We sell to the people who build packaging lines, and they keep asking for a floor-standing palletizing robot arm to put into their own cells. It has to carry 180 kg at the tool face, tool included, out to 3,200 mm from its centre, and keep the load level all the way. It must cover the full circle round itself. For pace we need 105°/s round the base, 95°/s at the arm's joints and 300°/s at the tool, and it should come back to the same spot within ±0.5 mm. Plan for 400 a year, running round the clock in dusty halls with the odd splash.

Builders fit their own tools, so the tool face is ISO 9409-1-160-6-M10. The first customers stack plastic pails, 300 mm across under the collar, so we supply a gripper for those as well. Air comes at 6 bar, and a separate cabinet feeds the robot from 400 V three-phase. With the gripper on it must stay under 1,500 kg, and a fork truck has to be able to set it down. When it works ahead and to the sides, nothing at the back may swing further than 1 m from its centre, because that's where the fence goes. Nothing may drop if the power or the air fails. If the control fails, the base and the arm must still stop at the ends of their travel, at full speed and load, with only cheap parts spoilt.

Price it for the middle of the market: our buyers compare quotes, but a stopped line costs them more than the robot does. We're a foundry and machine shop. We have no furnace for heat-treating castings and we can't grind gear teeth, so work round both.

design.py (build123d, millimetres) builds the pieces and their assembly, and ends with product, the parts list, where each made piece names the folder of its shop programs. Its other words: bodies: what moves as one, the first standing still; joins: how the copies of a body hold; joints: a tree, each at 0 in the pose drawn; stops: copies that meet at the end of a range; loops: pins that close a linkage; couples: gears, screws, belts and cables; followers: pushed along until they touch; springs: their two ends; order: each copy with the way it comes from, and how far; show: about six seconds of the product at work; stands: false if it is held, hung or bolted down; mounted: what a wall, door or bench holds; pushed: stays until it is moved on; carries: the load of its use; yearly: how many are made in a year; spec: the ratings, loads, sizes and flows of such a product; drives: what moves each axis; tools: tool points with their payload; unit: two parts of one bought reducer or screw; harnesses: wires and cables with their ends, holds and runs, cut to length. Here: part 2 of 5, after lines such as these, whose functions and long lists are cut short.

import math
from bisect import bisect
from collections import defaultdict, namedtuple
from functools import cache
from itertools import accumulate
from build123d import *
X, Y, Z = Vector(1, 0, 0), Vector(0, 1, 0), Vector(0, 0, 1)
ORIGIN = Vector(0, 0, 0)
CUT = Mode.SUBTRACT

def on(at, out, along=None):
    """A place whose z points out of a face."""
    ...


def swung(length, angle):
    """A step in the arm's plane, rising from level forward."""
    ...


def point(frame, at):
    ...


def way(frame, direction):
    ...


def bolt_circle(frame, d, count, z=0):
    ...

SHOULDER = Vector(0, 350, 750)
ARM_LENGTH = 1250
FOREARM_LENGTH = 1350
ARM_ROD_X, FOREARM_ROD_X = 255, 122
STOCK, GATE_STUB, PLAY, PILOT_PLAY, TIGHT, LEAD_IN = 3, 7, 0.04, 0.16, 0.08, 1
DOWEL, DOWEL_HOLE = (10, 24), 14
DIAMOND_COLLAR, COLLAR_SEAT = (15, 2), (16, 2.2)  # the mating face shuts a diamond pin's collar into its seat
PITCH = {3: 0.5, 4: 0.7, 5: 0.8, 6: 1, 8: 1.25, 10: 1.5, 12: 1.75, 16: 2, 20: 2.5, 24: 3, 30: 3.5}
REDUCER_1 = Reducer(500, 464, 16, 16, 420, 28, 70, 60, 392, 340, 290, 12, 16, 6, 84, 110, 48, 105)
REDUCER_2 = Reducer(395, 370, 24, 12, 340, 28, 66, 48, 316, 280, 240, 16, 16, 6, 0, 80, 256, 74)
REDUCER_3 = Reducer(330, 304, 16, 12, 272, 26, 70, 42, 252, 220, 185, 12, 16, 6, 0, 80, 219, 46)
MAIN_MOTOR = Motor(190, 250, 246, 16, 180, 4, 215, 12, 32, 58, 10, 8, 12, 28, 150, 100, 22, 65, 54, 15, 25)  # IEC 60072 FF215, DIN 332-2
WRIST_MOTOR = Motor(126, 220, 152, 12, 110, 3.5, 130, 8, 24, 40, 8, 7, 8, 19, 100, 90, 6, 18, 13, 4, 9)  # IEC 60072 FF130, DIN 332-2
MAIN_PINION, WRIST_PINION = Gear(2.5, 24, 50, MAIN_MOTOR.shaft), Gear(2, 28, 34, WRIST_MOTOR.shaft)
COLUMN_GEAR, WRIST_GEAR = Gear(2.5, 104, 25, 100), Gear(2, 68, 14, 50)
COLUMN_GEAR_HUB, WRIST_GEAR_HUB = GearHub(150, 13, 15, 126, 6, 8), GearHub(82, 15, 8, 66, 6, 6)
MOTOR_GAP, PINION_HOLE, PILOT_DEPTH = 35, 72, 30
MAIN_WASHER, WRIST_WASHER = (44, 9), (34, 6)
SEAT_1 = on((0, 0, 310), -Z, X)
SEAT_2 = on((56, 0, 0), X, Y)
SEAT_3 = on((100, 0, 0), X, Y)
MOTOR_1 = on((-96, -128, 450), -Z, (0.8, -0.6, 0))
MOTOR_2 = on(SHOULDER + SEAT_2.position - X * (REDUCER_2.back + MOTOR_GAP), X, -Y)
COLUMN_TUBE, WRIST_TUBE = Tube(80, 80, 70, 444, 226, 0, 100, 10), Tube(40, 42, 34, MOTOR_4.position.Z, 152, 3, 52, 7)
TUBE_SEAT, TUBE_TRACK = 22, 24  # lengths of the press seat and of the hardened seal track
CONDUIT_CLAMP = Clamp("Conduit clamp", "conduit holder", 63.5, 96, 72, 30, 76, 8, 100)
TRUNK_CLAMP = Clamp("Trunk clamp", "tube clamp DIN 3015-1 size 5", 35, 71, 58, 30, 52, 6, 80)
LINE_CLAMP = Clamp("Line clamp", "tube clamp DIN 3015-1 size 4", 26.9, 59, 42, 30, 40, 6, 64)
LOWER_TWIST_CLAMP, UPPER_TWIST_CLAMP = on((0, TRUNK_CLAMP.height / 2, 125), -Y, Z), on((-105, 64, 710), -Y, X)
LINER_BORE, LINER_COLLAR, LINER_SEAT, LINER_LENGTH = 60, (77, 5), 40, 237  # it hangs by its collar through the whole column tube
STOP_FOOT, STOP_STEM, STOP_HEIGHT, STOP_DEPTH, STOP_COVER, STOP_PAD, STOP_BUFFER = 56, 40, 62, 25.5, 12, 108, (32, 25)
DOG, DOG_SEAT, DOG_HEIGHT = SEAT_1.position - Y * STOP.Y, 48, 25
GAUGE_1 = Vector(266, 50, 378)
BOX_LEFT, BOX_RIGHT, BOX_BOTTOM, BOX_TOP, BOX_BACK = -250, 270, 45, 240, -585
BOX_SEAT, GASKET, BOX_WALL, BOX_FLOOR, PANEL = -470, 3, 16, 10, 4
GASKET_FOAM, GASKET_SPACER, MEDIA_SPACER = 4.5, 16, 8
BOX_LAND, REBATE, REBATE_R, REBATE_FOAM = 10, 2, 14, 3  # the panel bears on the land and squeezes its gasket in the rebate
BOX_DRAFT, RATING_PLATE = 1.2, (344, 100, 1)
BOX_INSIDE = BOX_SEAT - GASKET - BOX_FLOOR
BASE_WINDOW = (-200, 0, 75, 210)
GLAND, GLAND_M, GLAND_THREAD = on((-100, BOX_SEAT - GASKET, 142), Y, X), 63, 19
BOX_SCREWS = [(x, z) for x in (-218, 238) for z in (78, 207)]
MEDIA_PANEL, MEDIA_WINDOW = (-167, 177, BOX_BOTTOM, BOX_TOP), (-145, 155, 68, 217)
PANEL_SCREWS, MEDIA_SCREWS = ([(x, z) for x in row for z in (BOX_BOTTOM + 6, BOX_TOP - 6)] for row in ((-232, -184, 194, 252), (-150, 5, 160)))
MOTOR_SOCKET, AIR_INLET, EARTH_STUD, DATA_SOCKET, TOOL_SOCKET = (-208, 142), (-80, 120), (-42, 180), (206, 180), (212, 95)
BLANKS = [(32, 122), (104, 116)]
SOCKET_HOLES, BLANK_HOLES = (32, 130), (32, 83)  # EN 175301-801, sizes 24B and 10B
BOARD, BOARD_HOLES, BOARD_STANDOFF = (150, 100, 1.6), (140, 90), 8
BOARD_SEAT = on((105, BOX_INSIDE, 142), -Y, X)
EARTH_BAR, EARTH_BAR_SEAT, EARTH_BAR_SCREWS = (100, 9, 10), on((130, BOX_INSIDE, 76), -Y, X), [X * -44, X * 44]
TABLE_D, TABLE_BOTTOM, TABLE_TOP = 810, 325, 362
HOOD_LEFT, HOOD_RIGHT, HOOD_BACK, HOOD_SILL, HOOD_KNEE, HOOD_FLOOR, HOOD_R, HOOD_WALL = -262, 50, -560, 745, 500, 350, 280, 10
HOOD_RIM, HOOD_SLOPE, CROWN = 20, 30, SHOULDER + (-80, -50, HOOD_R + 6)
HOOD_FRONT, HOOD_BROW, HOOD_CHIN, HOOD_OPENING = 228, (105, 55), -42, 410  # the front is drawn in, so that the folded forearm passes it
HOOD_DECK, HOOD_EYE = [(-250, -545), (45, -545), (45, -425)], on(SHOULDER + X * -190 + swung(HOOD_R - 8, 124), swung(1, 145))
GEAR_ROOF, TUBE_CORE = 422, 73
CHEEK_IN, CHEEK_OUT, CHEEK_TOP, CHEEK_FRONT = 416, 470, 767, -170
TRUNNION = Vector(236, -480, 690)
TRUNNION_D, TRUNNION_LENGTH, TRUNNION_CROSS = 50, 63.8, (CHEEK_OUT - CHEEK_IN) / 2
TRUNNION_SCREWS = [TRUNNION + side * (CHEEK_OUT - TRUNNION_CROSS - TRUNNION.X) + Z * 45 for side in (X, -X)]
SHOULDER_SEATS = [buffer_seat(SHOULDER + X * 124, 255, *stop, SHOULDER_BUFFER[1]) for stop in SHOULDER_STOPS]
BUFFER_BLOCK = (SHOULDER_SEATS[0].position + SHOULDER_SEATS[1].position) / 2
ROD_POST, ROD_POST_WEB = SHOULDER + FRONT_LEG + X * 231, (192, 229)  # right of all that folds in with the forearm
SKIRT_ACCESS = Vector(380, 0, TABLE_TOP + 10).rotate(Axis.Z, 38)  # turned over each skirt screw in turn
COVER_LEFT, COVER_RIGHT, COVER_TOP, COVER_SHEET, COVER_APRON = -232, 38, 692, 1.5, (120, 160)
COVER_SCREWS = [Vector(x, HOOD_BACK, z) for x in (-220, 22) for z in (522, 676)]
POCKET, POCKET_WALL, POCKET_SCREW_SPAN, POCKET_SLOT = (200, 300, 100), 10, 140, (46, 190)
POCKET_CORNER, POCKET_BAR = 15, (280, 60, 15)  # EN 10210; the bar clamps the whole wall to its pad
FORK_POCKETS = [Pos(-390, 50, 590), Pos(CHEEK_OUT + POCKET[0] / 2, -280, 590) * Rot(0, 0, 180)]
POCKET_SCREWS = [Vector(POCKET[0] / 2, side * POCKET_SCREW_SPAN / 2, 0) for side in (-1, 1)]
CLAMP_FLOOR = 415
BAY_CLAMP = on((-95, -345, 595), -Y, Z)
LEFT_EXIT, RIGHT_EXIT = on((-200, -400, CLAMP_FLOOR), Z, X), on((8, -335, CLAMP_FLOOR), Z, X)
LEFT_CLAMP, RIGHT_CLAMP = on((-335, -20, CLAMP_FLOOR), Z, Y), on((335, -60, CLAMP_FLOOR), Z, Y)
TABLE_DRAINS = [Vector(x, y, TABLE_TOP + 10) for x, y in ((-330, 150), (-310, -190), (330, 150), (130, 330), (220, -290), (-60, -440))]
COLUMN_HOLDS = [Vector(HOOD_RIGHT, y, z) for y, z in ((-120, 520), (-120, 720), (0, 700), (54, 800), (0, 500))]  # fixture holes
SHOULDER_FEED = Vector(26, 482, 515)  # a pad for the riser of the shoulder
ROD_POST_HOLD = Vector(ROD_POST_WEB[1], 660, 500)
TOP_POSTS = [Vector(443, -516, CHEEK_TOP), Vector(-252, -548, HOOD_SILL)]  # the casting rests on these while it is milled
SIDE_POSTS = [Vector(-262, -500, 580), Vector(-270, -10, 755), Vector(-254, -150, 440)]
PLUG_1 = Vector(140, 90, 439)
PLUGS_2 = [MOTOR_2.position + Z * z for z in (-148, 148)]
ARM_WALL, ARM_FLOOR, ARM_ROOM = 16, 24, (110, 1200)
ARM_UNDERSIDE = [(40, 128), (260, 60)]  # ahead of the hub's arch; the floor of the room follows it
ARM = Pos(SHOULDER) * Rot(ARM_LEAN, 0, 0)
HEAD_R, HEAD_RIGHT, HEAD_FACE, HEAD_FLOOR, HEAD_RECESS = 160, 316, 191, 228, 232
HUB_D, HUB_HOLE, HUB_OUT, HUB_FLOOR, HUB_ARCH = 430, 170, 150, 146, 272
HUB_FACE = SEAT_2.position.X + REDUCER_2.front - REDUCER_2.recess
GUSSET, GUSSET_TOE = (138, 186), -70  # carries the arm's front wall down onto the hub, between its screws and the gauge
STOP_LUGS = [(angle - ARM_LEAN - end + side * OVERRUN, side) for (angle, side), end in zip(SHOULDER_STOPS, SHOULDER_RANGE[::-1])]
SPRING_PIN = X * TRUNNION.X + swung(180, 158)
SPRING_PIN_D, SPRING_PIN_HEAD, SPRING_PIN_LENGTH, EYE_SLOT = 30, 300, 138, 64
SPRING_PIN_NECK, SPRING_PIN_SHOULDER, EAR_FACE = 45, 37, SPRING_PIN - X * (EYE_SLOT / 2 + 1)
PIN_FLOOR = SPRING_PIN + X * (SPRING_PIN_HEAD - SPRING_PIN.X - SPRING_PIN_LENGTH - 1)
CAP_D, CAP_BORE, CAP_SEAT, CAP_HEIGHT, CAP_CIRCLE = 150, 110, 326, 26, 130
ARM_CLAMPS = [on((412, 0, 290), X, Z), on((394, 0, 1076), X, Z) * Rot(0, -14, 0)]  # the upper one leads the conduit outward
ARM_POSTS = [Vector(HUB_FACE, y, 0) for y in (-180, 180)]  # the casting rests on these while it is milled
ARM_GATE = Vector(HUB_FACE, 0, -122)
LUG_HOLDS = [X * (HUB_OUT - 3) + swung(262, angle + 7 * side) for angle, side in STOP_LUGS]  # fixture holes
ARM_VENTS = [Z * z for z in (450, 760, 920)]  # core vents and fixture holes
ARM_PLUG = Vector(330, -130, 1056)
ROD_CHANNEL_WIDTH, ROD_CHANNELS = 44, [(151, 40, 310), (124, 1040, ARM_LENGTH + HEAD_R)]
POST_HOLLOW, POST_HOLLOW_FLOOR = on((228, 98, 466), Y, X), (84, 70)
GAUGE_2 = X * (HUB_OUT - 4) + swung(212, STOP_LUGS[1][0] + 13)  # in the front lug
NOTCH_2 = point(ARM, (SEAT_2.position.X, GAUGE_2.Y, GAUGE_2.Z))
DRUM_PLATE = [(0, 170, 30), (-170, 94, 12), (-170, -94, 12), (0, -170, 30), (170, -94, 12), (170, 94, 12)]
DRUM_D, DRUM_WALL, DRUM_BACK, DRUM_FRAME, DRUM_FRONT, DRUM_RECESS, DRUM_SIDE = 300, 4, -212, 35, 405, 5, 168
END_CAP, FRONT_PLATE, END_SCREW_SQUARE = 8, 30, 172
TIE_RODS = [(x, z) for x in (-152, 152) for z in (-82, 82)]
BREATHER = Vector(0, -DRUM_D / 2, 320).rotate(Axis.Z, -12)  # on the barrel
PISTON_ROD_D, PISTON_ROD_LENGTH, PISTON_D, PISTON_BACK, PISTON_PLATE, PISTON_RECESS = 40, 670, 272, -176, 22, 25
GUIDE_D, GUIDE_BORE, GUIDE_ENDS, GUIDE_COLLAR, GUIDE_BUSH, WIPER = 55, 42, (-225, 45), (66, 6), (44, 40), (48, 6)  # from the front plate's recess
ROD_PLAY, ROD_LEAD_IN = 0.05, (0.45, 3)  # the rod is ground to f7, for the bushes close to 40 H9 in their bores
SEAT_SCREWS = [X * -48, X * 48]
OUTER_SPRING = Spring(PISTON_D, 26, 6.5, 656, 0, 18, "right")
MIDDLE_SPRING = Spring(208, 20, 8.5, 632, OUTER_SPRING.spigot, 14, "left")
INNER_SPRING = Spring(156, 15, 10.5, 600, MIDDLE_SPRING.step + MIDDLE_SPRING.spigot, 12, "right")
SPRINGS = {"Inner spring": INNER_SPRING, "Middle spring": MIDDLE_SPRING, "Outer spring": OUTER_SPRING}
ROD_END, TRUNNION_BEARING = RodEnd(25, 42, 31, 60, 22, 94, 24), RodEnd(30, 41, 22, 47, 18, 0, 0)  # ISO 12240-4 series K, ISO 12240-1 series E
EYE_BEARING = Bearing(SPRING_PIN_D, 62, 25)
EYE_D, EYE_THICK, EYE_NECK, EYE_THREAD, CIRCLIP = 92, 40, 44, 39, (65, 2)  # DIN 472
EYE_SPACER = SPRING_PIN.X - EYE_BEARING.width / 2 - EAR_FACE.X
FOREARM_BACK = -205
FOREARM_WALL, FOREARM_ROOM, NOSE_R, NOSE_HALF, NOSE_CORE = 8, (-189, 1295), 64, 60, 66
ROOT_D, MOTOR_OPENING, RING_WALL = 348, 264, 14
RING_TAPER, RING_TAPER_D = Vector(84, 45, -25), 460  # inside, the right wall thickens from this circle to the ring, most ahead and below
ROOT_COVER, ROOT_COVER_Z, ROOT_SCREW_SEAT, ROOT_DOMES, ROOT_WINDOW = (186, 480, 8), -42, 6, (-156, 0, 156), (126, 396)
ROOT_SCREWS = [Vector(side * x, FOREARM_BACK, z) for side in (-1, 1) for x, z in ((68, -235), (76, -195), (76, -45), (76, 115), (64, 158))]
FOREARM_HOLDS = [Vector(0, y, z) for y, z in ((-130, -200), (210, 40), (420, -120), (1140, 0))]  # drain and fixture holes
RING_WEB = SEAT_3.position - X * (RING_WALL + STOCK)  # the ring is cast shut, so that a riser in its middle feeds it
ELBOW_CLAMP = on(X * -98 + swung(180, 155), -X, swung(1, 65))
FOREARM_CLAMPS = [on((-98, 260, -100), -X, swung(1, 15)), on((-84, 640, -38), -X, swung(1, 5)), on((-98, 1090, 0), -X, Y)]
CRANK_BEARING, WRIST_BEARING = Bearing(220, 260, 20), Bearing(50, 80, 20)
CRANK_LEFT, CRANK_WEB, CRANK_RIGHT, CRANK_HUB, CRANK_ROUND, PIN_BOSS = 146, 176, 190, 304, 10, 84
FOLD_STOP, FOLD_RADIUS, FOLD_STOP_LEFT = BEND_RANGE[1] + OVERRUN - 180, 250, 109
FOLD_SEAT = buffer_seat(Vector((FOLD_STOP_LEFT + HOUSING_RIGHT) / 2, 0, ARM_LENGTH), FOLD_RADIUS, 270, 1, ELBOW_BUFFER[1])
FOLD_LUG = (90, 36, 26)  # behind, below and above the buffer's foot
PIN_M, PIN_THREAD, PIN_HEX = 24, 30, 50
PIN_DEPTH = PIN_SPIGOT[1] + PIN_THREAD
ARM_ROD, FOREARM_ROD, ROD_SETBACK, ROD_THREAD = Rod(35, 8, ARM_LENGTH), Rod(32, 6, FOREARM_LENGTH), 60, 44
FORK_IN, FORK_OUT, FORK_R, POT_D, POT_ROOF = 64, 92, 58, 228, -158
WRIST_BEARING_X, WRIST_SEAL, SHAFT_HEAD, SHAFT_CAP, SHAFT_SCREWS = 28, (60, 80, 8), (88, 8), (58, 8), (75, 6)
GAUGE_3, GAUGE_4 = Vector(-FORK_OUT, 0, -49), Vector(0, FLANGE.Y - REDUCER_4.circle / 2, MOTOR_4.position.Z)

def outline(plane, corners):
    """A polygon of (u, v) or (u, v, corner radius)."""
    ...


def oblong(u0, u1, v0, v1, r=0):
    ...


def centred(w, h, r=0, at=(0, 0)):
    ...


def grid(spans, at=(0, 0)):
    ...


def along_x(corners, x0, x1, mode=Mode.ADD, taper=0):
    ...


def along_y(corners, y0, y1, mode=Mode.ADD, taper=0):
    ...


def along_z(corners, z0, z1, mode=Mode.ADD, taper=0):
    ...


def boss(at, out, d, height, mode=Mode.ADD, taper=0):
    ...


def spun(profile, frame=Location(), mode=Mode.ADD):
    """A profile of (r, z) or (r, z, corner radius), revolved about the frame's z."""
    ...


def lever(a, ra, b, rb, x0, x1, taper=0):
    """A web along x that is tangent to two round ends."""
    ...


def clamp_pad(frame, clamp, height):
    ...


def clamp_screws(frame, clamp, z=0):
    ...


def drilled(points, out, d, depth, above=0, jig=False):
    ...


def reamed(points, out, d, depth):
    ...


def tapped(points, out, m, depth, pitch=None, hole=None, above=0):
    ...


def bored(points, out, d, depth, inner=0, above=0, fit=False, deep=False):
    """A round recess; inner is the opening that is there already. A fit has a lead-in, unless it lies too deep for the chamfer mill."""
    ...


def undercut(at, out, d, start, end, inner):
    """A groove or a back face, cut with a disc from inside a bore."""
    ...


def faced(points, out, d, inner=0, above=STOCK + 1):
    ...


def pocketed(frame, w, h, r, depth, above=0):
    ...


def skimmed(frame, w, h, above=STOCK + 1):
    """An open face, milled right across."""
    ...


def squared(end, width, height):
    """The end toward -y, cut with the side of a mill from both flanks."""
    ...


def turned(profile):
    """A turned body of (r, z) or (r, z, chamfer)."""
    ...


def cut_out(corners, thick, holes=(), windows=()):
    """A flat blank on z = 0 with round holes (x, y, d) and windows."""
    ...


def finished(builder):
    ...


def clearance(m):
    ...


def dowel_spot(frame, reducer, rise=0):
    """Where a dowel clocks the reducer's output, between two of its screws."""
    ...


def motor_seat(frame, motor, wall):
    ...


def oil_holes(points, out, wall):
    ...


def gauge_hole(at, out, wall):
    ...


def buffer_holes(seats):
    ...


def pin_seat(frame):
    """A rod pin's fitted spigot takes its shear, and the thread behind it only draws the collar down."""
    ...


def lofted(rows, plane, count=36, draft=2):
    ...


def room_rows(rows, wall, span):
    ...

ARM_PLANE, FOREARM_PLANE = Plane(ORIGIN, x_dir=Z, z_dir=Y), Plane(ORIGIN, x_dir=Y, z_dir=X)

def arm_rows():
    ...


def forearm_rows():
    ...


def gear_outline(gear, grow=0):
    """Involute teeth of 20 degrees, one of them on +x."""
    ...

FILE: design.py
@cache
def box_casting():
    with BuildPart() as part:
        along_y(oblong(BOX_LEFT, BOX_RIGHT, BOX_BOTTOM, BOX_TOP, 8), BOX_BACK - STOCK, BOX_SEAT - GASKET + STOCK, taper=-BOX_DRAFT)
        with BuildPart(mode=CUT) as room:
            along_y(oblong(BOX_LEFT + BOX_WALL, BOX_RIGHT - BOX_WALL, BOX_BOTTOM + BOX_WALL, BOX_TOP - BOX_WALL, 10), BOX_BACK - STOCK, BOX_INSIDE, taper=1.5)
            fillet(room.edges().group_by(Axis.Y)[-1], 3)
    return part.part


def board_screws(z=0):
    return [point(BOARD_SEAT, (x, y, z)) for x, y in grid(BOARD_HOLES)]


def make_connection_box():
    with BuildPart() as part:
        add(box_casting())
        middle, size = Vector(BOX_LEFT + BOX_RIGHT, 0, BOX_BOTTOM + BOX_TOP) / 2, (BOX_RIGHT - BOX_LEFT + 8, BOX_TOP - BOX_BOTTOM + 8)
        skimmed(on(middle + Y * (BOX_SEAT - GASKET), Y, X), *size)
        skimmed(on(middle + Y * BOX_BACK, -Y, X), *size)
        pocketed(on(middle + Y * BOX_BACK, -Y, X), BOX_RIGHT - BOX_LEFT - 2 * BOX_LAND, BOX_TOP - BOX_BOTTOM - 2 * BOX_LAND, REBATE_R, REBATE)
        bored([GLAND.position], Y, GLAND_M + 0.5, BOX_FLOOR + 1)
        drilled([(x, BOX_SEAT - GASKET, z) for x, z in BOX_SCREWS], Y, clearance(8), BOX_FLOOR + 1)
        tapped([(x, BOX_BACK, z) for x, z in PANEL_SCREWS + MEDIA_SCREWS], -Y, 5, 12)
        tapped(board_screws(), -Y, 3, 7)
        tapped([point(EARTH_BAR_SEAT, p) + Y * BOX_FLOOR for p in EARTH_BAR_SCREWS], Y, 4, BOX_FLOOR + 2)
    return finished(part)


def make_rating_plate():
    with BuildPart() as part:
        cut_out(centred(*RATING_PLATE[:2], 4), RATING_PLATE[2])
    return finished(part)


def make_box_gasket():
    with BuildPart() as part:
        cut_out(oblong(BOX_LEFT + 4, BOX_RIGHT - 4, BOX_BOTTOM + 4, BOX_TOP - 4, 6), GASKET_FOAM, [(x, z, GASKET_SPACER - 0.5) for x, z in BOX_SCREWS], [oblong(*BASE_WINDOW, 20)])
    return finished(part)


def box_outline(inset, r):
    return oblong(BOX_LEFT + inset, BOX_RIGHT - inset, BOX_BOTTOM + inset, BOX_TOP - inset, r)


def make_panel_gasket():
    with BuildPart() as part:
        cut_out(box_outline(BOX_LAND, REBATE_R), REBATE_FOAM, windows=[box_outline(BOX_WALL, REBATE_R + BOX_LAND - BOX_WALL)])
    return finished(part)


def make_media_gasket():
    with BuildPart() as part:
        cut_out(oblong(*MEDIA_PANEL, 6), GASKET_FOAM, [(x, z, MEDIA_SPACER - 0.5) for x, z in MEDIA_SCREWS], [oblong(*MEDIA_WINDOW, 10)])
    return finished(part)


def make_connector_panel():
    with BuildPart() as part:
        cut_out(box_outline(0, 6), PANEL, [(*DATA_SOCKET, 20.5), (*TOOL_SOCKET, 20.5), *((x, z, clearance(5)) for x, z in PANEL_SCREWS + MEDIA_SCREWS)],
                [centred(36, 112, 3, MOTOR_SOCKET), oblong(*MEDIA_WINDOW, 10)])
        tapped([(x, z, PANEL) for x, z in grid(SOCKET_HOLES, MOTOR_SOCKET)], Z, 4, PANEL + 2)
    return finished(part)


def make_media_panel():
    with BuildPart() as part:
        cut_out(oblong(*MEDIA_PANEL, 6), PANEL, [(*AIR_INLET, 20.5), (*EARTH_STUD, clearance(6)), *((x, z, clearance(5)) for x, z in MEDIA_SCREWS)], [centred(36, 65, 3, at) for at in BLANKS])
        tapped([(x, z, PANEL) for at in BLANKS for x, z in grid(BLANK_HOLES, at)], Z, 4, PANEL + 2)
    return finished(part)


# ======== Column
def hood_arch(inset, rise):
    crown = SHOULDER.Z + HOOD_R + 12 + rise
    along_y([(-240 + inset, 330), (HOOD_LEFT - 8 + inset, 840, 420 - inset), (-200 + inset, crown, 130 - inset), (HOOD_RIGHT - inset, crown, 76 - inset),
             (HOOD_RIGHT - inset, 330)], -700, 700, Mode.INTERSECT)


def hood_side(inset, tub=False):
    """The hood's side view; the tub inside it is open above."""
    back, floor, (top, front) = HOOD_BACK + inset, HOOD_FLOOR + inset, HOOD_BROW
    rim = lambda angle, r=HOOD_R, centre=ORIGIN: tuple(SHOULDER + centre + swung(r - inset, angle))[1:]
    knee = HOOD_KNEE + inset * math.tan(math.radians(HOOD_SLOPE / 2))
    heel = back + (knee - floor) * math.tan(math.radians(HOOD_SLOPE))
    centre = swung((HOOD_R - HOOD_FRONT) / (1 - math.cos(math.radians(top - front))), top)
    brow = [rim(angle, HOOD_R - centre.length, centre) for angle in (top, (top + front) / 2, front)]
    with BuildSketch(Plane.YZ.offset(HOOD_LEFT - 20), mode=Mode.PRIVATE) as side:
        with BuildLine():
            Polyline(rim(HOOD_CHIN, HOOD_FRONT), (305 - inset / 2, floor), (heel, floor), (back, knee), (back, HOOD_SILL))
            if tub:
                Polyline((back, HOOD_SILL), (back, 1100), (rim(120)[0], 1100), rim(120))
            else:
                Line((back, HOOD_SILL), (-380, HOOD_SILL))
                Spline((-380, HOOD_SILL), rim(125), tangents=[(1, 0), tuple(swung(1, 35))[1:]])
            ThreePointArc(rim(120 if tub else 125), rim(top + 5), brow[0])
            ThreePointArc(*brow)
            Line(brow[-1], rim(front, HOOD_FRONT))
            ThreePointArc(*(rim(angle, HOOD_FRONT) for angle in (front, 0, HOOD_CHIN)))
        make_face()
    return side.sketch


def across_hood(side, mode=Mode.INTERSECT):
    extrude(side, HOOD_RIGHT - HOOD_LEFT + 40, dir=X, mode=mode)


def hood(inset):
    """The hood between its side view and its arched rear view; with an inset, the tub inside it."""
    with BuildPart() as part:
        across_hood(hood_side(inset, tub=inset > 0), Mode.ADD)
        hood_arch(inset, inset)
    return part.part


@cache
def column_casting():
    with BuildPart() as cradle:
        along_y([(40, 362), (300, 384, 500), (CHEEK_OUT, 422, 36), (CHEEK_OUT, 800), (CHEEK_IN, 800), (CHEEK_IN, 505, 30), (TRUNNION.X, 452, 200), (40, 510)],
                HOOD_BACK - 10, CHEEK_FRONT + 10)
        along_x([(HOOD_BACK + 30, 340), (HOOD_BACK + 2, 480, 100), (HOOD_BACK + 2, CHEEK_TOP, 24), (-410, CHEEK_TOP, 60), (CHEEK_FRONT, 640, 40), (CHEEK_FRONT, 340)],
                0, CHEEK_OUT + 10, Mode.INTERSECT)
        along_y([(30, 376), (298, 398, 400), (CHEEK_OUT - 22, 432, 20), (CHEEK_OUT - 22, 820), (30, 820)], -400, 0, CUT)
        along_y([(66, 380, 8), (298, 399, 400), (CHEEK_OUT - 24, 433, 16), (CHEEK_OUT - 24, 496, 10), (TRUNNION.X, 438, 200), (66, 488, 8)], HOOD_BACK + 34, -399, CUT)
        with BuildPart(mode=CUT):
            along_x(oblong(HOOD_BACK + 24, -380, 535, TRUNNION.Z - 50, 16), CHEEK_IN - 1, CHEEK_OUT - 16)
    with BuildPart() as part:
        add(outside := hood(0))
        add(hood(HOOD_RIM), mode=CUT)
        with BuildPart(mode=CUT):
            add(hood(HOOD_WALL))
            add(Pos(0, 0, -HOOD_RIM) * outside, mode=Mode.INTERSECT)
        with BuildPart():
            boss(SHOULDER + X * (HOOD_LEFT - 20), X, 2 * HOOD_R - 6, HOOD_RIGHT - HOOD_LEFT + 15)
            hood_arch(1, -1)
            across_hood(hood_side(5))
        along_z(HOOD_DECK, HOOD_SILL - 12, HOOD_SILL)
        add(cradle.part)
        seat = SEAT_1.position.Z - STOCK
        spun([(0, seat), (254, seat), (256, 355, 10), (393, 351, 6), (395, TABLE_BOTTOM), (TABLE_D / 2, TABLE_BOTTOM), (TABLE_D / 2 - 1, TABLE_TOP, 8),
              (229, 370, 8), (227, 440, 20), (0, 440)])
        boss(MOTOR_1.position + Z * STOCK, -Z, MAIN_MOTOR.corners + 2, 95)
        boss(Z * MOTOR_1.position.Z, -Z, COLUMN_TUBE.d + 20, 20)
        boss(DOG - Z * STOCK, Z, 88, DOG_SEAT + 16)  # for the stop dog
        along_z(oblong(-30, 30, DOG.Y, -250), DOG.Z + 2, 360)
        boss(CROWN, -Z, 92, 30, taper=-20)
        boss(GAUGE_1 + Z * STOCK, -Z, 34, 20, taper=-5)
        boss(SHOULDER + X * (HOOD_RIGHT - 5), X, REDUCER_2.d + 10, SEAT_2.position.X + STOCK - HOOD_RIGHT + 5)
        along_x([(-20, 358), (500, 358, 300), (ROD_POST.Y + 16, ROD_POST.Z - 32), (ROD_POST.Y - 8, ROD_POST.Z + 35), (400, 498, 600), (130, 498, 200), (-20, 424)], *ROD_POST_WEB)
        along_y([(140, 358), (140, 372), (ROD_POST_WEB[0] + 1, 392), (ROD_POST_WEB[0] + 1, 358)], 100, 300)
        along_x([(SHOULDER_FEED.Y - 62, SHOULDER_FEED.Z), (SHOULDER_FEED.Y + 26, SHOULDER_FEED.Z, 8), (SHOULDER_FEED.Y + 66, 640), (SHOULDER_FEED.Y - 40, 640)], 4, HOOD_RIGHT - 1)
        boss(ROD_POST + X * STOCK, -X, PIN_BOSS - 10, PIN_DEPTH + STOCK)
        boss((2 * TRUNNION.X - CHEEK_OUT, TRUNNION.Y, TRUNNION.Z), X, 104, CHEEK_OUT - CHEEK_IN)
        rear, front = SHOULDER_SEATS
        along_x([(p.Y, p.Z, 4) for p in (point(rear, X * -25), point(rear, X * 25), point(front, X * 25), point(front, X * -25))], HOOD_RIGHT - 5, HUB_OUT)
        gusset = Plane((0, BUFFER_BLOCK.Y, BUFFER_BLOCK.Z), X, X.cross(front.position - rear.position))
        extrude(outline(gusset, [(HOOD_RIGHT - 5, -74), (96, -24), (96, 24), (HOOD_RIGHT - 5, 74)]), 17, both=True)
        boss(NOTCH_2 + X * STOCK, -X, 24, 14, taper=-10)
        for pocket, depth in zip(FORK_POCKETS, (44, 34)):
            extrude(outline(Plane(pocket * on(X * POCKET[0] / 2, X, Y)), centred(POCKET_SCREW_SPAN + 50, 76, 20)), depth)
        along_y([(-246, 355), (-300, 355), (-288, 480, 40), (-288, 690, 40), (-254, 760)], -64, -46)
        for frame in (LEFT_EXIT, RIGHT_EXIT, LEFT_CLAMP, RIGHT_CLAMP):
            clamp_pad(frame, CONDUIT_CLAMP, CLAMP_FLOOR - 356)
        for at in TOP_POSTS:
            boss(at - Z * 4, Z, 20, CROWN.Z - at.Z + 4)
        for at in SIDE_POSTS:
            boss(at + X * 12, -X, 28, TABLE_D / 2 + at.X + 12)
        clamp_pad(UPPER_TWIST_CLAMP, TRUNK_CLAMP, 26)
        bay = BAY_CLAMP.position
        along_y(oblong(bay.X - TRUNK_CLAMP.pad / 2, bay.X + TRUNK_CLAMP.pad / 2, 355, bay.Z + 20, 4), bay.Y, bay.Y + 16)
        # cored rooms
        bore = REDUCER_1.pilot / 2
        spun([(0, seat), (bore - STOCK, seat), (bore - STOCK, seat + 30), (bore + 4, seat + 38), (bore + 4, GEAR_ROOF, 10), (TUBE_CORE / 2, GEAR_ROOF),
              (TUBE_CORE / 2, 460), (0, 460)], mode=CUT)
        bore, wall, axis = REDUCER_2.pilot / 2, -REDUCER_2.back - MOTOR_GAP, Pos(SHOULDER) * SEAT_2
        spun([(0, 5), (bore - STOCK, 5), (bore - STOCK, -28), (bore + 3, -36), (bore + 3, wall + 28, 8), (0, wall + 28)], axis, CUT)
        with BuildPart(mode=CUT):
            spun([(0, wall - STOCK), (bore + 15, wall - STOCK, 12), (bore + 16, -50, 10), (bore + 28, -42, 6), (bore + 28, -22, 6), (HOOD_R - 13, -22, 10), (HOOD_R - 13, -340), (0, -340)], axis)
            hood_arch(12, -12)
            across_hood(hood_side(12))
            boss(SHOULDER + X * -150, -X, HOOD_OPENING, 140)
        along_y(oblong(-204, 0, 530, 664, 20), HOOD_BACK - 1, HOOD_BACK + HOOD_WALL + 1, CUT)
        boss(point(HOOD_EYE, Z * -18), way(HOOD_EYE, Z), 40, 36, CUT)
        for frame, side in ((LEFT_EXIT, -1), (RIGHT_EXIT, 1)):
            boss(point(frame, (side * 22, 0, CONDUIT_CLAMP.height / 2)), X * side, CONDUIT_CLAMP.bore + 14, 30, CUT)
    return part.part


def make_column():
    with BuildPart() as part:
        add(column_casting())
        drilled(TABLE_DRAINS, Z, 9, 30, above=25, jig=True)
        drilled([SKIRT_ACCESS], Z, 14, 30, jig=True)
        drilled([ROD_POST_HOLD], X, 9, 40, jig=True)
        drilled(COLUMN_HOLDS, X, 9, 16, jig=True)
        drilled([p + X * (HOOD_LEFT - HOOD_RIGHT) for p in COLUMN_HOLDS], -X, 9, 30, above=12, jig=True)
        faced([SEAT_1.position], -Z, 520, REDUCER_1.pilot - 2 * STOCK, GATE_STUB)
        bored([SEAT_1.position], -Z, REDUCER_1.pilot, PILOT_DEPTH + 3, REDUCER_1.pilot - 2 * STOCK, fit=True)
        tapped(bolt_circle(SEAT_1, REDUCER_1.circle, REDUCER_1.screws), -Z, REDUCER_1.m, 31)
        bored([Z * GEAR_ROOF], -Z, COLUMN_TUBE.seat, TUBE_SEAT, TUBE_CORE, fit=True)
        faced([DOG], -Z, 94)
        bored([DOG], -Z, STOP_STEM, DOG_SEAT, fit=True)
        faced([MOTOR_1.position], Z, 100)
        faced([MOTOR_1.position], Z, MAIN_MOTOR.corners + 4, 100)
        motor_seat(MOTOR_1, MAIN_MOTOR, 30)
        faced([PLUG_1], Z, 26, above=2)
        oil_holes([PLUG_1], Z, 18)
        faced([GAUGE_1], Z, 40)
        gauge_hole(GAUGE_1, Z, 30)
        tapped([p for frame in (LEFT_EXIT, RIGHT_EXIT, LEFT_CLAMP, RIGHT_CLAMP) for p in clamp_screws(frame, CONDUIT_CLAMP)], Z, CONDUIT_CLAMP.m, 16)
        shoulder = Pos(SHOULDER) * SEAT_2
        faced([shoulder.position], X, REDUCER_2.d + 20, REDUCER_2.pilot - 2 * STOCK)
        bored([shoulder.position], X, REDUCER_2.pilot, PILOT_DEPTH + 4, REDUCER_2.pilot - 2 * STOCK, fit=True)
        tapped(bolt_circle(shoulder, REDUCER_2.circle, REDUCER_2.screws), X, REDUCER_2.m, 25)
        faced([ROD_POST], X, PIN_BOSS)
        pin_seat(on(ROD_POST, X))
        faced([NOTCH_2], X, 32)
        drilled([NOTCH_2], X, 6, 1)  # zero notch
        bored([(HOOD_LEFT - 8, TRUNNION.Y, TRUNNION.Z)], -X, TRUNNION_D + 4, 34)  # the inner pin and its tools pass the left wall
        for side in (X, -X):
            bored([TRUNNION + side * (CHEEK_OUT - TRUNNION.X)], side, TRUNNION_D, CHEEK_OUT - CHEEK_IN + 1, fit=side == X)  # the inner one is beyond the boring head
        for pocket in FORK_POCKETS:
            tapped([point(pocket, p) for p in POCKET_SCREWS], way(pocket, -X), 20, 40, hole=54)
        faced([MOTOR_2.position], -X, 340)
        motor_seat(MOTOR_2, MAIN_MOTOR, 30)
        oil_holes(PLUGS_2, -X, 30)
        faced(SIDE_POSTS, -X, 32, above=154)
        faced(TOP_POSTS, Z, 32, above=298)
        faced(TRUNNION_SCREWS, Z, 20, above=36)
        drilled(TRUNNION_SCREWS, Z, 12.5, 24)
        tapped(COVER_SCREWS, -Y, 5, 13)
        tapped([p for frame in (BAY_CLAMP, UPPER_TWIST_CLAMP) for p in clamp_screws(frame, TRUNK_CLAMP)], -Y, TRUNK_CLAMP.m, 13)
        buffer_holes(SHOULDER_SEATS)
    return finished(part)


def make_column_cover():
    t, slope = COVER_SHEET, math.radians(HOOD_SLOPE)
    down, out = Vector(math.sin(slope), -math.cos(slope)), Vector(-math.cos(slope), -math.sin(slope))
    hem = Vector(HOOD_BACK, HOOD_KNEE - 1) + down * 200
    with BuildPart() as part:
        along_x([(HOOD_BACK, COVER_TOP), (HOOD_BACK, HOOD_KNEE - 1, 2), tuple(hem)[:2], tuple(hem + out * t)[:2],
                 (HOOD_BACK - t, HOOD_KNEE - 1 - t * math.tan(slope / 2), 2 + t), (HOOD_BACK - t, COVER_TOP)], COVER_LEFT, COVER_RIGHT)
        apron = Plane((0, HOOD_BACK, HOOD_KNEE - 1), x_dir=X, z_dir=(0, out.X, out.Y))
        extrude(outline(apron, [(COVER_LEFT, -COVER_APRON[0]), (COVER_RIGHT, -COVER_APRON[1]), (COVER_RIGHT, -210), (COVER_LEFT, -210)]), 5, both=True, mode=CUT)
        for at in COVER_SCREWS:
            boss(at, -Y, clearance(5), t, CUT)
    return finished(part)


def make_fork_pocket():
    w, length, h = POCKET
    with BuildPart() as part:
        along_y(centred(w, h, POCKET_CORNER), -length / 2, length / 2)
        along_y(centred(w - 2 * POCKET_WALL, h - 2 * POCKET_WALL, POCKET_CORNER - POCKET_WALL), -length / 2, length / 2, CUT)
        for x in (-32, 32):
            pocketed(on((x, 0, h / 2), Z, X), *POCKET_SLOT, 9, POCKET_WALL + 1)
        drilled(POCKET_SCREWS, X, clearance(20), POCKET_WALL + 1)
        bored([p - X * w for p in POCKET_SCREWS], -X, 36, POCKET_WALL + 1)  # the screws and their driver pass here
    return finished(part)

def make_pocket_bar():
    with BuildPart() as part:
        length, width, thick = POCKET_BAR
        along_x(centred(length, width), 0, -thick)
        drilled([Y * p.Y for p in POCKET_SCREWS], X, clearance(20), thick + 1)
    return finished(part)


def cable_tube(tube):
    with BuildPart() as part:
        r, step, top = (tube.seat + TIGHT) / 2, tube.length - TUBE_SEAT, tube.length + tube.collar
        end = [(r, tube.length), (tube.seat / 2 + 3, tube.length), (tube.seat / 2 + 3, top, 1)] if tube.collar else [(r, top, 1)]
        turned([(tube.bore / 2, 0, 1), (tube.d / 2 - 1, 0), (tube.d / 2, 3), (tube.d / 2, step - 3), (r, step), *end, (tube.bore / 2, top, 1.5)])
    return finished(part)


def make_column_tube():
    return cable_tube(COLUMN_TUBE)


def make_tube_liner():  # it keeps the twisting cables off the steel
    with BuildPart() as part:
        seat, (collar, thick) = (COLUMN_TUBE.bore + TIGHT) / 2, LINER_COLLAR
        turned([(LINER_BORE / 2, -thick, 3), (collar / 2, -thick, 1), (collar / 2, 0), (seat, 0), (seat, LINER_SEAT), (seat - 0.5, LINER_SEAT + 3), (seat - 0.5, LINER_LENGTH, 0.5),
                (LINER_BORE / 2, LINER_LENGTH, 3)])
    return finished(part)


def make_wrist_tube():
    return cable_tube(WRIST_TUBE)


# ======== Gears
KEYWAY_DEPTH = 3.3  # DIN 6885


def toothed(gear, recess=(), hub=()):
    tip = gear.module * (gear.teeth / 2 + 1)
    turned([*(hub or [(gear.bore / 2, 0, 0.5)]), (tip, 0), (tip, gear.width), *(recess or [(gear.bore / 2, gear.width, 0.5)])])
    extrude(gear_outline(gear, -0.005), gear.width, dir=Z, both=True, mode=Mode.INTERSECT)


def pinion(gear, motor):
    """Its hub reaches back to the shaft's shoulder, in the plane of the motor's flange."""
    back, r = gear.width - motor.shaft_length, gear.bore / 2 + 8
    with BuildPart() as part:
        toothed(gear, hub=[(gear.bore / 2, back, 0.5), (r, back, 1), (r, 0)])
        along_z(oblong(0, gear.bore / 2 + KEYWAY_DEPTH, -motor.key / 2, motor.key / 2), back, gear.width, CUT)
    return finished(part)


def centre_gear(gear, hub):
    with BuildPart() as part:
        toothed(gear, [(hub.d / 2, gear.width, 1), (hub.d / 2, hub.web), (gear.bore / 2, hub.web, 0.5)])
        drilled(bolt_circle(Location(), hub.circle, hub.screws, hub.web), Z, clearance(hub.m), hub.web + 1)
    return finished(part)


def end_washer(size, m):
    d, thick = size
    with BuildPart() as part:
        head, hole = 1.12 * m + 0.1, clearance(m) / 2  # ISO 10642
        turned([(hole, 0), (d / 2, 0, 0.5), (d / 2, thick, 1), (head, thick), (hole, thick - head + hole)])
    return finished(part)


def make_main_pinion():
    return pinion(MAIN_PINION, MAIN_MOTOR)


def make_wrist_pinion():
    return pinion(WRIST_PINION, WRIST_MOTOR)


def make_column_gear():
    return centre_gear(COLUMN_GEAR, COLUMN_GEAR_HUB)


def make_wrist_gear():
    return centre_gear(WRIST_GEAR, WRIST_GEAR_HUB)


def make_main_pinion_washer():
    return end_washer(MAIN_WASHER, MAIN_MOTOR.end_screw)


def make_wrist_pinion_washer():
    return end_washer(WRIST_WASHER, WRIST_MOTOR.end_screw)


# ======== Link arm
HEAD = Z * ARM_LENGTH


@cache
def arm_skin():
    return lofted(arm_rows(), ARM_PLANE, 44)


def rod_reliefs(wall=0):
    half, (width, length) = ROD_CHANNEL_WIDTH / 2 + wall, POST_HOLLOW_FLOOR
    for floor, start, end in ROD_CHANNELS:
        along_z(oblong(ARM_ROD_X - half, ARM_ROD_X + half, floor - wall, 2 * HEAD_R, ARM_ROD.d / 2 + wall), start, end, CUT)
    loft([outline(Plane(POST_HOLLOW).offset(rise - wall), centred(width + wall + 2 * rise, length + wall + 4 * rise, 12 + rise)) for rise in (0, 56)], ruled=True, mode=CUT)


@cache
def arm_room():
    with BuildPart() as part:
        add(lofted(room_rows(arm_rows(), ARM_WALL, ARM_ROOM), ARM_PLANE, 14))
        boss(ORIGIN, X, HUB_ARCH + 2 * ARM_FLOOR, 450, CUT)
        boss(HEAD, X, HEAD_RECESS + 2 * ARM_WALL + 4, 450, CUT)
        along_x([(-260, 262), (-120, 136, 30), *((y, z + ARM_FLOOR) for y, z in ARM_UNDERSIDE), (-260, 84)], 0, 450, CUT)
        rod_reliefs(ARM_WALL)
        along_z([(150, -150), (250, -150), (228, -30), (206, 50), (150, 50)], FOLD_SEAT.position.Z - FOLD_LUG[1] - 4, FOLD_SEAT.position.Z + FOLD_LUG[2] + 14, CUT)  # backs the fold stop's lug
        boss((240, 0, 100), Z, 120, 80)
        boss((275, 0, 1085), Z, 60, 70)
    return part.part


@cache
def arm_outside():
    with BuildPart() as part:
        add(arm_skin())
        with BuildPart(mode=CUT):
            boss(X * HUB_OUT, X, HUB_ARCH, 300)
            along_x([(-262, 230), (-206, 20, 40), (-60, 20), *ARM_UNDERSIDE, (260, -50), (-300, -50), (-300, 230)], HUB_OUT, 450)
            mouth = Plane(SPRING_PIN - swung(58, 138), x_dir=X, z_dir=swung(1, 138))
            extrude(outline(mouth, oblong(-EYE_SLOT / 2 - 14, EYE_SLOT / 2 + 14, -150, 66, 40)), 260)
        for side in (X, -X):
            boss(SPRING_PIN + side * EYE_SLOT / 2, side, 70, 16)
        spun([(0, HUB_FACE - STOCK), (HUB_D / 2, HUB_FACE - STOCK), (HUB_D / 2, HUB_OUT, 14), (0, HUB_OUT)], on(ORIGIN, X, -Z))
        along_y([(HUB_OUT - 10, GUSSET_TOE), (HUB_OUT, GUSSET_TOE), (185, 60, 120), (ARM_ROD_X, 108), (HUB_OUT - 10, 108)], *GUSSET)
        for angle, side in STOP_LUGS:
            along_x([(*tuple(swung(r, angle + side * a))[1:], corner) for r, a, corner in ((195, 0, 0), (284, 0, 6), (284, 14, 24), (205, 28, 0))], HUB_FACE + 4, HUB_OUT - 3)
        lever(swung(250, 108), 26, swung(285, 128), 24, 64, 168)
        boss(HEAD + X * (HEAD_FACE - STOCK), X, CRANK_BEARING.bore + 16, 30)
        spun([(0, HEAD_FLOOR + 2), (HEAD_RECESS / 2, HEAD_FLOOR + 2, 6), (HEAD_RECESS / 2 + 4, 400), (0, 400)], on(HEAD, X, Y), CUT)
        boss(HEAD + X * HEAD_FLOOR, X, CAP_D, CAP_SEAT + STOCK - HEAD_FLOOR)
        rod_reliefs()
        foot, (behind, below, above) = FOLD_SEAT.position, FOLD_LUG
        along_x(oblong(foot.Y - behind, foot.Y, foot.Z - below, foot.Z + above, 10), FOLD_STOP_LEFT - 4, HEAD_FLOOR + 6)
        for frame in ARM_CLAMPS:
            clamp_pad(frame, CONDUIT_CLAMP, 45)
        with BuildPart(mode=CUT):
            spun([(150, 90), (203, 90), (201, 132, 8), (152, 132, 8)], on(ORIGIN, X, Z))
            along_x([(-260, 240), (-70, 70), (260, 70), (260, 300), (-260, 300)], 80, 140, CUT)
            for at, d in (*((p, 44) for p in ARM_POSTS), *((swung(182, angle + 5 * side), 76) for angle, side in STOP_LUGS)):
                boss((80, at.Y, at.Z), X, d, 60, CUT)
        for at in ARM_POSTS:
            boss(at, -X, 24, 40)
        boss(HEAD + X * 180, X, CAP_BORE - 2 * STOCK, 160, CUT)
        boss(X * 90, X, HUB_HOLE, 70, CUT)
        for at, reducer in ((X * HUB_FACE, REDUCER_2), (HEAD + X * HEAD_FACE, REDUCER_3)):  # the pilots are cast in
            boss(at + X * (reducer.recess - STOCK), -X, reducer.output - 2 * STOCK, 10, CUT)
        boss(PIN_FLOOR + X * STOCK, X, SPRING_PIN_D - 2 * STOCK, 200, CUT)
    return part.part


def make_link_arm():
    head = Pos(HEAD) * SEAT_3
    with BuildPart() as part:
        add(arm_outside())
        add(arm_room(), mode=CUT)
        faced([ARM_GATE], -X, 50, above=44)
        faced(ARM_POSTS, -X, 28, above=42)
        faced([X * HUB_FACE], -X, HUB_D + 10, REDUCER_2.output - 4 * STOCK)
        faced([HEAD + X * HEAD_FACE], -X, CRANK_BEARING.bore + 24, CRANK_BEARING.bore - 4 * STOCK)
        bored([X * HUB_FACE], -X, REDUCER_2.output, REDUCER_2.recess, HUB_HOLE, fit=True)
        bored([HEAD + X * HEAD_FACE], -X, CRANK_BEARING.bore, REDUCER_3.recess, CAP_BORE - 2 * STOCK, fit=True)
        for frame, reducer, face, floor, side in ((SEAT_2, REDUCER_2, HUB_FACE, HUB_FLOOR, -X), (head, REDUCER_3, HEAD_FACE, HEAD_FLOOR, X)):
            screws, wall = bolt_circle(frame, reducer.out_circle, reducer.out_screws, floor - frame.position.X), floor - face - reducer.recess
            faced(screws, X, 31, 17, above=5)
            drilled([p + (side - X) * wall / 2 for p in screws], side, clearance(reducer.out_m), wall + 2 * STOCK, STOCK)
            reamed([dowel_spot(frame, reducer, face + reducer.recess - frame.position.X - reducer.front)], -X, DOWEL[0], DOWEL_HOLE)
        bored([dowel_spot(SEAT_2, REDUCER_2)], -X, *COLLAR_SEAT)
        drilled(LUG_HOLDS + [p + X * 415 for p in ARM_VENTS], X, 9, 60, jig=True)
        drilled([p + X * 120 for p in ARM_VENTS], -X, 9, 86, jig=True)
        pin = SPRING_PIN + X * (SPRING_PIN_HEAD - SPRING_PIN.X)
        faced([pin], X, 76, above=48)
        bored([pin], X, SPRING_PIN_NECK, pin.X - EAR_FACE.X, fit=True)
        bored([EAR_FACE], X, SPRING_PIN_D, EAR_FACE.X - PIN_FLOOR.X, fit=True, deep=True)
        tapped([PIN_FLOOR], X, PIN_M, PIN_THREAD + 5)
        faced([HEAD + X * CAP_SEAT], X, CAP_D + 6, CAP_BORE - 2 * STOCK)
        bored([HEAD + X * CAP_SEAT], X, CAP_BORE, 8, CAP_BORE - 2 * STOCK, fit=True)
        tapped(bolt_circle(on(HEAD + X * CAP_SEAT, X, Y), CAP_CIRCLE, 4), X, 5, 14)
        for frame in ARM_CLAMPS:
            tapped(clamp_screws(frame, CONDUIT_CLAMP), way(frame, Z), CONDUIT_CLAMP.m, 16)
        faced([GAUGE_2], X, 32, above=5)
        gauge_hole(GAUGE_2, X, 48)
        tapped([ARM_PLUG], -Y, 12, 26, above=7)
        buffer_holes([FOLD_SEAT])
    return finished(part)


CAP_SCREW_SEAT = 6


def make_elbow_cap():
    with BuildPart() as part:
        spigot = CAP_BORE / 2 - 0.1
        turned([(0, 14), (spigot - 8, 14), (spigot - 5, -6), (spigot, -6, 1), (spigot, 0), (CAP_D / 2, 0, 0.5), (CAP_D / 2, 13, 2), (50, CAP_HEIGHT - 3), (28, CAP_HEIGHT), (0, CAP_HEIGHT)])
        screws = bolt_circle(Location(), CAP_CIRCLE, 4, CAP_SCREW_SEAT)
        faced(screws, Z, 10, above=16)
        drilled(screws, Z, clearance(5), CAP_SCREW_SEAT + 1)
    return finished(part)


# ======== Counterbalance
@cache
def drum_frame_casting():
    with BuildPart() as part:
        along_y(DRUM_PLATE, 0, DRUM_FRAME, taper=1.5)
        along_y(DRUM_PLATE, 0, -DRUM_FRAME, taper=1.5)
        axis, back = on(ORIGIN, Y, X), DRUM_BACK - STOCK
        spun([(0, -10), (DRUM_D / 2 + 3, -10), (DRUM_D / 2 - 2, back), (0, back)], axis)
        spun([(0, 40), (143, 40), (140, DRUM_BACK + 8, 4), (104, DRUM_BACK + 8), (103, back), (0, back)], axis, CUT)
        for x, z in grid((END_SCREW_SQUARE,) * 2):
            boss((x, DRUM_BACK, z), Y, 26, 20, taper=5)
    return part.part


def make_drum_frame():
    with BuildPart() as part:
        add(drum_frame_casting())
        drilled([(x, DRUM_FRAME, z) for x, z in TIE_RODS], Y, 14, 2 * DRUM_FRAME + 1, jig=True)
        faced([Y * DRUM_BACK], -Y, DRUM_D + 6, 206)
        tapped([(x, DRUM_BACK, z) for x, z in grid((END_SCREW_SQUARE,) * 2)], -Y, 10, 24)
        bored([Y * DRUM_FRAME], Y, DRUM_D + 0.6, DRUM_RECESS, 284, fit=True)
        for side in (X, -X):
            faced([side * DRUM_SIDE], side, 64, above=GATE_STUB)
            bored([side * DRUM_SIDE], side, TRUNNION_BEARING.head, TRUNNION_BEARING.head_width, fit=True)
            bored([side * (DRUM_SIDE - TRUNNION_BEARING.head_width)], side, 40, 3)
        tapped([(x, DRUM_FRAME, z) for x, z in TIE_RODS], Y, 16, 34)
    return finished(part)


def make_drum_end_cap():
    with BuildPart() as part:
        cut_out(DRUM_PLATE, END_CAP, [(x, y, clearance(10)) for x, y in grid((END_SCREW_SQUARE,) * 2)])
    return finished(part)


BARREL_LENGTH = DRUM_FRONT - DRUM_FRAME + 2 * DRUM_RECESS


def make_drum_barrel():
    with BuildPart() as part:
        spun(oblong(DRUM_D / 2 - DRUM_WALL, DRUM_D / 2, 0, BARREL_LENGTH))
        oil_holes([BREATHER], Vector(BREATHER.X, BREATHER.Y).normalized(), DRUM_WALL)
    return finished(part)


def make_drum_front_plate():
    with BuildPart() as part:
        cut_out(DRUM_PLATE, FRONT_PLATE)
        drilled([(x, y, FRONT_PLATE) for x, y in TIE_RODS], Z, clearance(16), FRONT_PLATE + 1, jig=True)
        bored([Z * FRONT_PLATE], Z, DRUM_D + 0.6, DRUM_RECESS, fit=True)
        bored([Z * (FRONT_PLATE - DRUM_RECESS)], Z, GUIDE_D, FRONT_PLATE - DRUM_RECESS + 0.5, fit=True)
        drilled([p + Z * (FRONT_PLATE - DRUM_RECESS) for p in SEAT_SCREWS], Z, clearance(8), FRONT_PLATE - DRUM_RECESS + 1, jig=True, above=DRUM_RECESS)
    return finished(part)


def make_guide_tube():  # two bushes far apart carry the rod and the piston
    """It slips into the front plate, which so leaves the bushes' bores as they are; the spring seat clamps its collar."""
    (rear, front), (bush, length), r, seat = GUIDE_ENDS, GUIDE_BUSH, GUIDE_D / 2 - 0.1, (GUIDE_D - PLAY) / 2
    with BuildPart() as part:
        wiper = front - WIPER[1]
        turned([(bush / 2, rear, 1), (r, rear, 1), (r, -GUIDE_COLLAR[1]), (GUIDE_COLLAR[0] / 2, -GUIDE_COLLAR[1]), (GUIDE_COLLAR[0] / 2, 0), (seat, 0), (seat, front, 1),
                (WIPER[0] / 2, front, 0.5), (WIPER[0] / 2, wiper), (bush / 2, wiper, 0.5), (bush / 2, wiper - length), (GUIDE_BORE / 2, wiper - length),
                (GUIDE_BORE / 2, rear + length), (bush / 2, rear + length)])
    return finished(part)


def make_trunnion_pin():
    with BuildPart() as part:
        body, journal, end = (TRUNNION_D - PLAY) / 2, (TRUNNION_BEARING.bore - 0.02) / 2, TRUNNION_LENGTH + TRUNNION_BEARING.width
        turned([(0, 0), (body, 0, 1), (body, TRUNNION_LENGTH - 1, 2), (18, TRUNNION_LENGTH - 1), (18, TRUNNION_LENGTH), (journal, TRUNNION_LENGTH), (journal, end, 1), (0, end)])
        tapped([ORIGIN], -Z, 10, 12)  # for a puller
        tapped([(TRUNNION_D / 2, 0, TRUNNION_CROSS)], X, 12, 24)  # for the cross screw that keeps it
    return finished(part)


SPRING_STEPS = INNER_SPRING.step + INNER_SPRING.spigot
PISTON_LENGTH, PISTON_SOCKET = PISTON_PLATE + SPRING_STEPS, 4


def spring_spigots(z):
    """Steps that centre each spring by its bore."""
    return [corner for spring in reversed(SPRINGS.values()) for r in [spring.outer / 2 - spring.wire - 1] for corner in ((r, z + spring.step), (r, z + spring.step + spring.spigot, 2))]


def make_piston():
    with BuildPart() as part:
        socket, hole = PISTON_ROD_D / 2 + PLAY, clearance(20) / 2
        turned([(35, 0, 1), (PISTON_D / 2, 0, 2), (PISTON_D / 2, PISTON_PLATE, 1), *spring_spigots(PISTON_PLATE),
                (socket, PISTON_LENGTH, 1), (socket, PISTON_LENGTH - PISTON_SOCKET), (hole, PISTON_LENGTH - PISTON_SOCKET), (hole, PISTON_RECESS), (35, PISTON_RECESS)])
    return finished(part)


def make_spring_seat():
    with BuildPart() as part:
        collar, depth = GUIDE_COLLAR[0] / 2 + 1, GUIDE_COLLAR[1]
        turned([(collar, 0, 1), *spring_spigots(0), (GUIDE_D / 2, SPRING_STEPS, 1), (GUIDE_D / 2, depth, 1), (collar, depth)])
        tapped(SEAT_SCREWS, -Z, 8, 18)
    return finished(part)


def stud(m, shoulder, tip):
    """The profile of a threaded end from its shoulder to its tip, with a DIN 76 relief."""
    sign, neck = math.copysign(1, tip - shoulder), m / 2 - 0.75 * PITCH[m]
    return [(neck, shoulder), (neck, shoulder + sign * 2 * PITCH[m]), (m / 2, shoulder + sign * 2 * PITCH[m]), (m / 2, tip, 2), (0, tip)]


DRUM_LINE = point(ARM, SPRING_PIN) - TRUNNION
# The eye's milled neck seats on the lock nut and is drawn up with 400 Nm, so that its class 10.9 stud clamps neck, nut and rod as one
ROD_FOOT = PISTON_BACK + PISTON_LENGTH - PISTON_SOCKET
EYE_SEAT = ROD_FOOT + PISTON_ROD_LENGTH + PIN_M / 2
EYE_LENGTH = DRUM_LINE.length - EYE_SEAT


def make_piston_rod():
    with BuildPart() as part:
        r, (drop, run) = (PISTON_ROD_D - ROD_PLAY) / 2, ROD_LEAD_IN
        turned([(0, 0), (r - drop, 0), (r, run), (r, PISTON_ROD_LENGTH - run), (r - drop, PISTON_ROD_LENGTH), (0, PISTON_ROD_LENGTH)])
        tapped([ORIGIN], -Z, 20, 46)
        tapped([Z * PISTON_ROD_LENGTH], Z, PIN_M, ROD_THREAD + 2)
    return finished(part)


def make_rod_eye():
    with BuildSketch() as blank:
        Circle(EYE_D / 2)
        Rectangle(EYE_NECK, EYE_LENGTH + STOCK, align=(Align.CENTER, Align.MAX))
        fillet(blank.vertices().filter_by_position(Axis.Y, -EYE_D / 2, -EYE_D / 4), 30)
    with BuildPart() as part:
        rim, end = (EYE_THICK - EYE_BEARING.width) / 2, Vector(0, -EYE_LENGTH, EYE_THICK / 2)
        cut_out(blank.sketch, EYE_THICK)
        bored([Z * EYE_THICK], Z, EYE_BEARING.d - 6, EYE_THICK + 0.5)
        bored([Z * EYE_THICK], Z, EYE_BEARING.d - 0.02, EYE_THICK - rim, EYE_BEARING.d - 6, fit=True)
        undercut(Z * EYE_THICK, Z, CIRCLIP[0], rim - CIRCLIP[1] - 0.15, rim, EYE_BEARING.d)
        skimmed(on(end, -Y, X), EYE_NECK + 4, EYE_THICK + 4)
        tapped([end], -Y, PIN_M, EYE_THREAD + 5, hole=EYE_THREAD + 10)
    return finished(part)


def hexagon(across, z0, z1, mode=Mode.ADD):
    with BuildSketch(Plane.XY.offset(z0)) as sketch:
        RegularPolygon(across / 2, 6, major_radius=False)
    extrude(sketch.sketch, z1 - z0, mode=mode)


HEX_CORNER = 29


def make_spring_pin():
    """Its shoulder clamps inner ring and spacer to the inner ear with 80 kN; its neck floats in the outer ear, and its head stays clear."""
    shoulder, r, neck = SPRING_PIN.X + EYE_BEARING.width / 2 - SPRING_PIN_HEAD, (SPRING_PIN_D - PLAY) / 2, (SPRING_PIN_NECK - PLAY) / 2
    with BuildPart() as part:
        turned([*stud(PIN_M, -SPRING_PIN_LENGTH, -SPRING_PIN_LENGTH - PIN_THREAD)[::-1], (r, -SPRING_PIN_LENGTH, 0.5), (r, shoulder), (SPRING_PIN_SHOULDER / 2, shoulder),
                (SPRING_PIN_SHOULDER / 2, shoulder + 4), (neck, shoulder + 14), (neck, 1), (HEX_CORNER, 1), (HEX_CORNER, 16, 3), (0, 16)])
        hexagon(PIN_HEX, -200, 20, Mode.INTERSECT)
    return finished(part)


def make_eye_spacer():
    with BuildPart() as part:
        bore, foot, tip = SPRING_PIN_D / 2 + 0.05, SPRING_PIN_NECK / 2 - 1, SPRING_PIN_SHOULDER / 2
        turned([(bore, 0, 0.5), (foot, 0, 0.5), (foot, EYE_SPACER - 14), (tip, EYE_SPACER - 4), (tip, EYE_SPACER), (bore, EYE_SPACER, 0.5)])
    return finished(part)


def spring_ends(spring):
    return PISTON_BACK + PISTON_PLATE + spring.step, DRUM_FRONT + DRUM_RECESS - spring.step


def spring_length(spring):
    rear, front = spring_ends(spring)
    return front - rear


def coil(spring):  # the room that the coils fill
    with BuildPart() as part:
        spun(oblong(spring.outer / 2 - spring.wire, spring.outer / 2, 0, spring_length(spring) - 0.3))
    return finished(part)


def make_outer_spring():
    return coil(OUTER_SPRING)


def make_middle_spring():
    return coil(MIDDLE_SPRING)


def make_inner_spring():
    return coil(INNER_SPRING)


# ======== Forearm
@cache
def forearm_skin():
    return lofted(forearm_rows(), FOREARM_PLANE, 64)


@cache
def forearm_outside():
    with BuildPart() as part:
        add(forearm_skin())
        spun([(0, 30), (ROOT_D / 2, 30), (ROOT_D / 2, SEAT_3.position.X + STOCK, 5), (0, SEAT_3.position.X + STOCK)], on(ORIGIN, X, Y))
        spun([(0, 70), (MOTOR_OPENING / 2 + 16, 70), (MOTOR_OPENING / 2 + 12, 98, 5), (0, 98)], on(ORIGIN, -X, Y))
        for side in (X, -X):
            boss(Y * FOREARM_LENGTH, side, 2 * FORK_R + 4, NOSE_HALF + STOCK, taper=2)
        clamp_pad(ELBOW_CLAMP, LINE_CLAMP, 12)
        for frame in FOREARM_CLAMPS:
            clamp_pad(frame, LINE_CLAMP, 48)
    return part.part


@cache
def forearm_room():
    with BuildPart() as part:
        add(lofted(room_rows(forearm_rows(), FOREARM_WALL, FOREARM_ROOM), FOREARM_PLANE, 20))
        inside = RING_WEB.X
        rims = ((X * (inside - 8), ROOT_D + 10), (RING_TAPER, RING_TAPER_D), (RING_TAPER + X * 20, RING_TAPER_D))
        add(Solid.make_loft([Wire.make_circle(d / 2, Plane(at, -Y, X)) for at, d in rims], ruled=True), mode=CUT)
        boss(X * 20, X, REDUCER_3.d + 4, inside - 20)
        boss(X * -40, -X, MOTOR_OPENING, 80)
        along_y(centred(*ROOT_WINDOW, 30, (0, -50)), FOREARM_BACK - 20, FOREARM_ROOM[0] + 20)
        boss((0, FOREARM_ROOM[1] - 70, 0), -Z, 44, 130)
        for frame in (ELBOW_CLAMP, *FOREARM_CLAMPS[:2]):
            extrude(outline(Plane(frame), centred(LINE_CLAMP.length - 6, LINE_CLAMP.pad - 4, 8)), -20, mode=CUT)
    return part.part


@cache
def forearm_casting():
    with BuildPart() as part:
        add(forearm_outside())
        add(forearm_room(), mode=CUT)
        boss((-100, FOREARM_LENGTH, 0), X, NOSE_CORE, 200, CUT)
    return part.part


def make_forearm():
    nose = Y * FOREARM_LENGTH
    with BuildPart() as part:
        add(forearm_casting())
        for side in (X, -X):
            drilled([p + side * 100 for p in FOREARM_HOLDS], side, 9, 60, jig=True)
        drilled([SEAT_3.position], X, 25, RING_WALL + STOCK + 2, STOCK)
        bored([SEAT_3.position], X, REDUCER_3.pilot, RING_WALL + STOCK + 1, 25, STOCK + 1, fit=True)
        faced([SEAT_3.position], X, ROOT_D + 8, REDUCER_3.pilot)
        undercut(SEAT_3.position, X, REDUCER_3.d + 2, RING_WALL, RING_WALL + 8, REDUCER_3.pilot)  # the backing cup clamps the ring on this face
        drilled(bolt_circle(SEAT_3, REDUCER_3.circle, REDUCER_3.screws), X, clearance(REDUCER_3.m), RING_WALL + 1)
        for side in (X, -X):
            faced([nose + side * NOSE_HALF], side, 2 * FORK_R + 4)
            bored([nose + side * NOSE_HALF], side, WRIST_BEARING.d - 8, NOSE_HALF + 1, NOSE_CORE)
            bored([nose + side * NOSE_HALF], side, WRIST_BEARING.d - PLAY, NOSE_HALF - WRIST_BEARING_X, WRIST_BEARING.d - 8, fit=True)
        drilled([nose + (-NOSE_HALF, GAUGE_3.Y, GAUGE_3.Z)], -X, 6, 1)  # zero notch
        faced([FOREARM_CLAMPS[1].position], -X, 60, above=22)  # the gate
        tapped([p for frame in (ELBOW_CLAMP, *FOREARM_CLAMPS) for p in clamp_screws(frame, LINE_CLAMP)], -X, LINE_CLAMP.m, 13)
        squared(Vector(0, FOREARM_BACK, -50), 190, 490)
        tapped(ROOT_SCREWS, -Y, 8, 16, hole=24)
    return finished(part)


@cache
def root_cover_casting():
    w, h, thick = ROOT_COVER
    with BuildPart() as part:
        along_z(centred(w, h, 50), -STOCK, thick, taper=8)
        for y in ROOT_DOMES:
            spun([(0, thick - 1), (66, thick - 1), (60, thick + 20, 8), (0, thick + 20)], Pos(0, y))
            spun([(0, -STOCK), (60, -STOCK), (53, thick + 13, 5), (0, thick + 13)], Pos(0, y), CUT)
    return part.part


def make_forearm_cover():
    w, h, thick = ROOT_COVER
    with BuildPart() as part:
        add(root_cover_casting())
        skimmed(on(ORIGIN, -Z, Y), h + 2, w + 2)
        screws = [Vector(p.X, p.Z - ROOT_COVER_Z) for p in ROOT_SCREWS]
        drilled(screws, -Z, clearance(8), thick + 1)
        faced([p + Z * ROOT_SCREW_SEAT for p in screws], Z, 16, above=thick - ROOT_SCREW_SEAT)
    return finished(part)
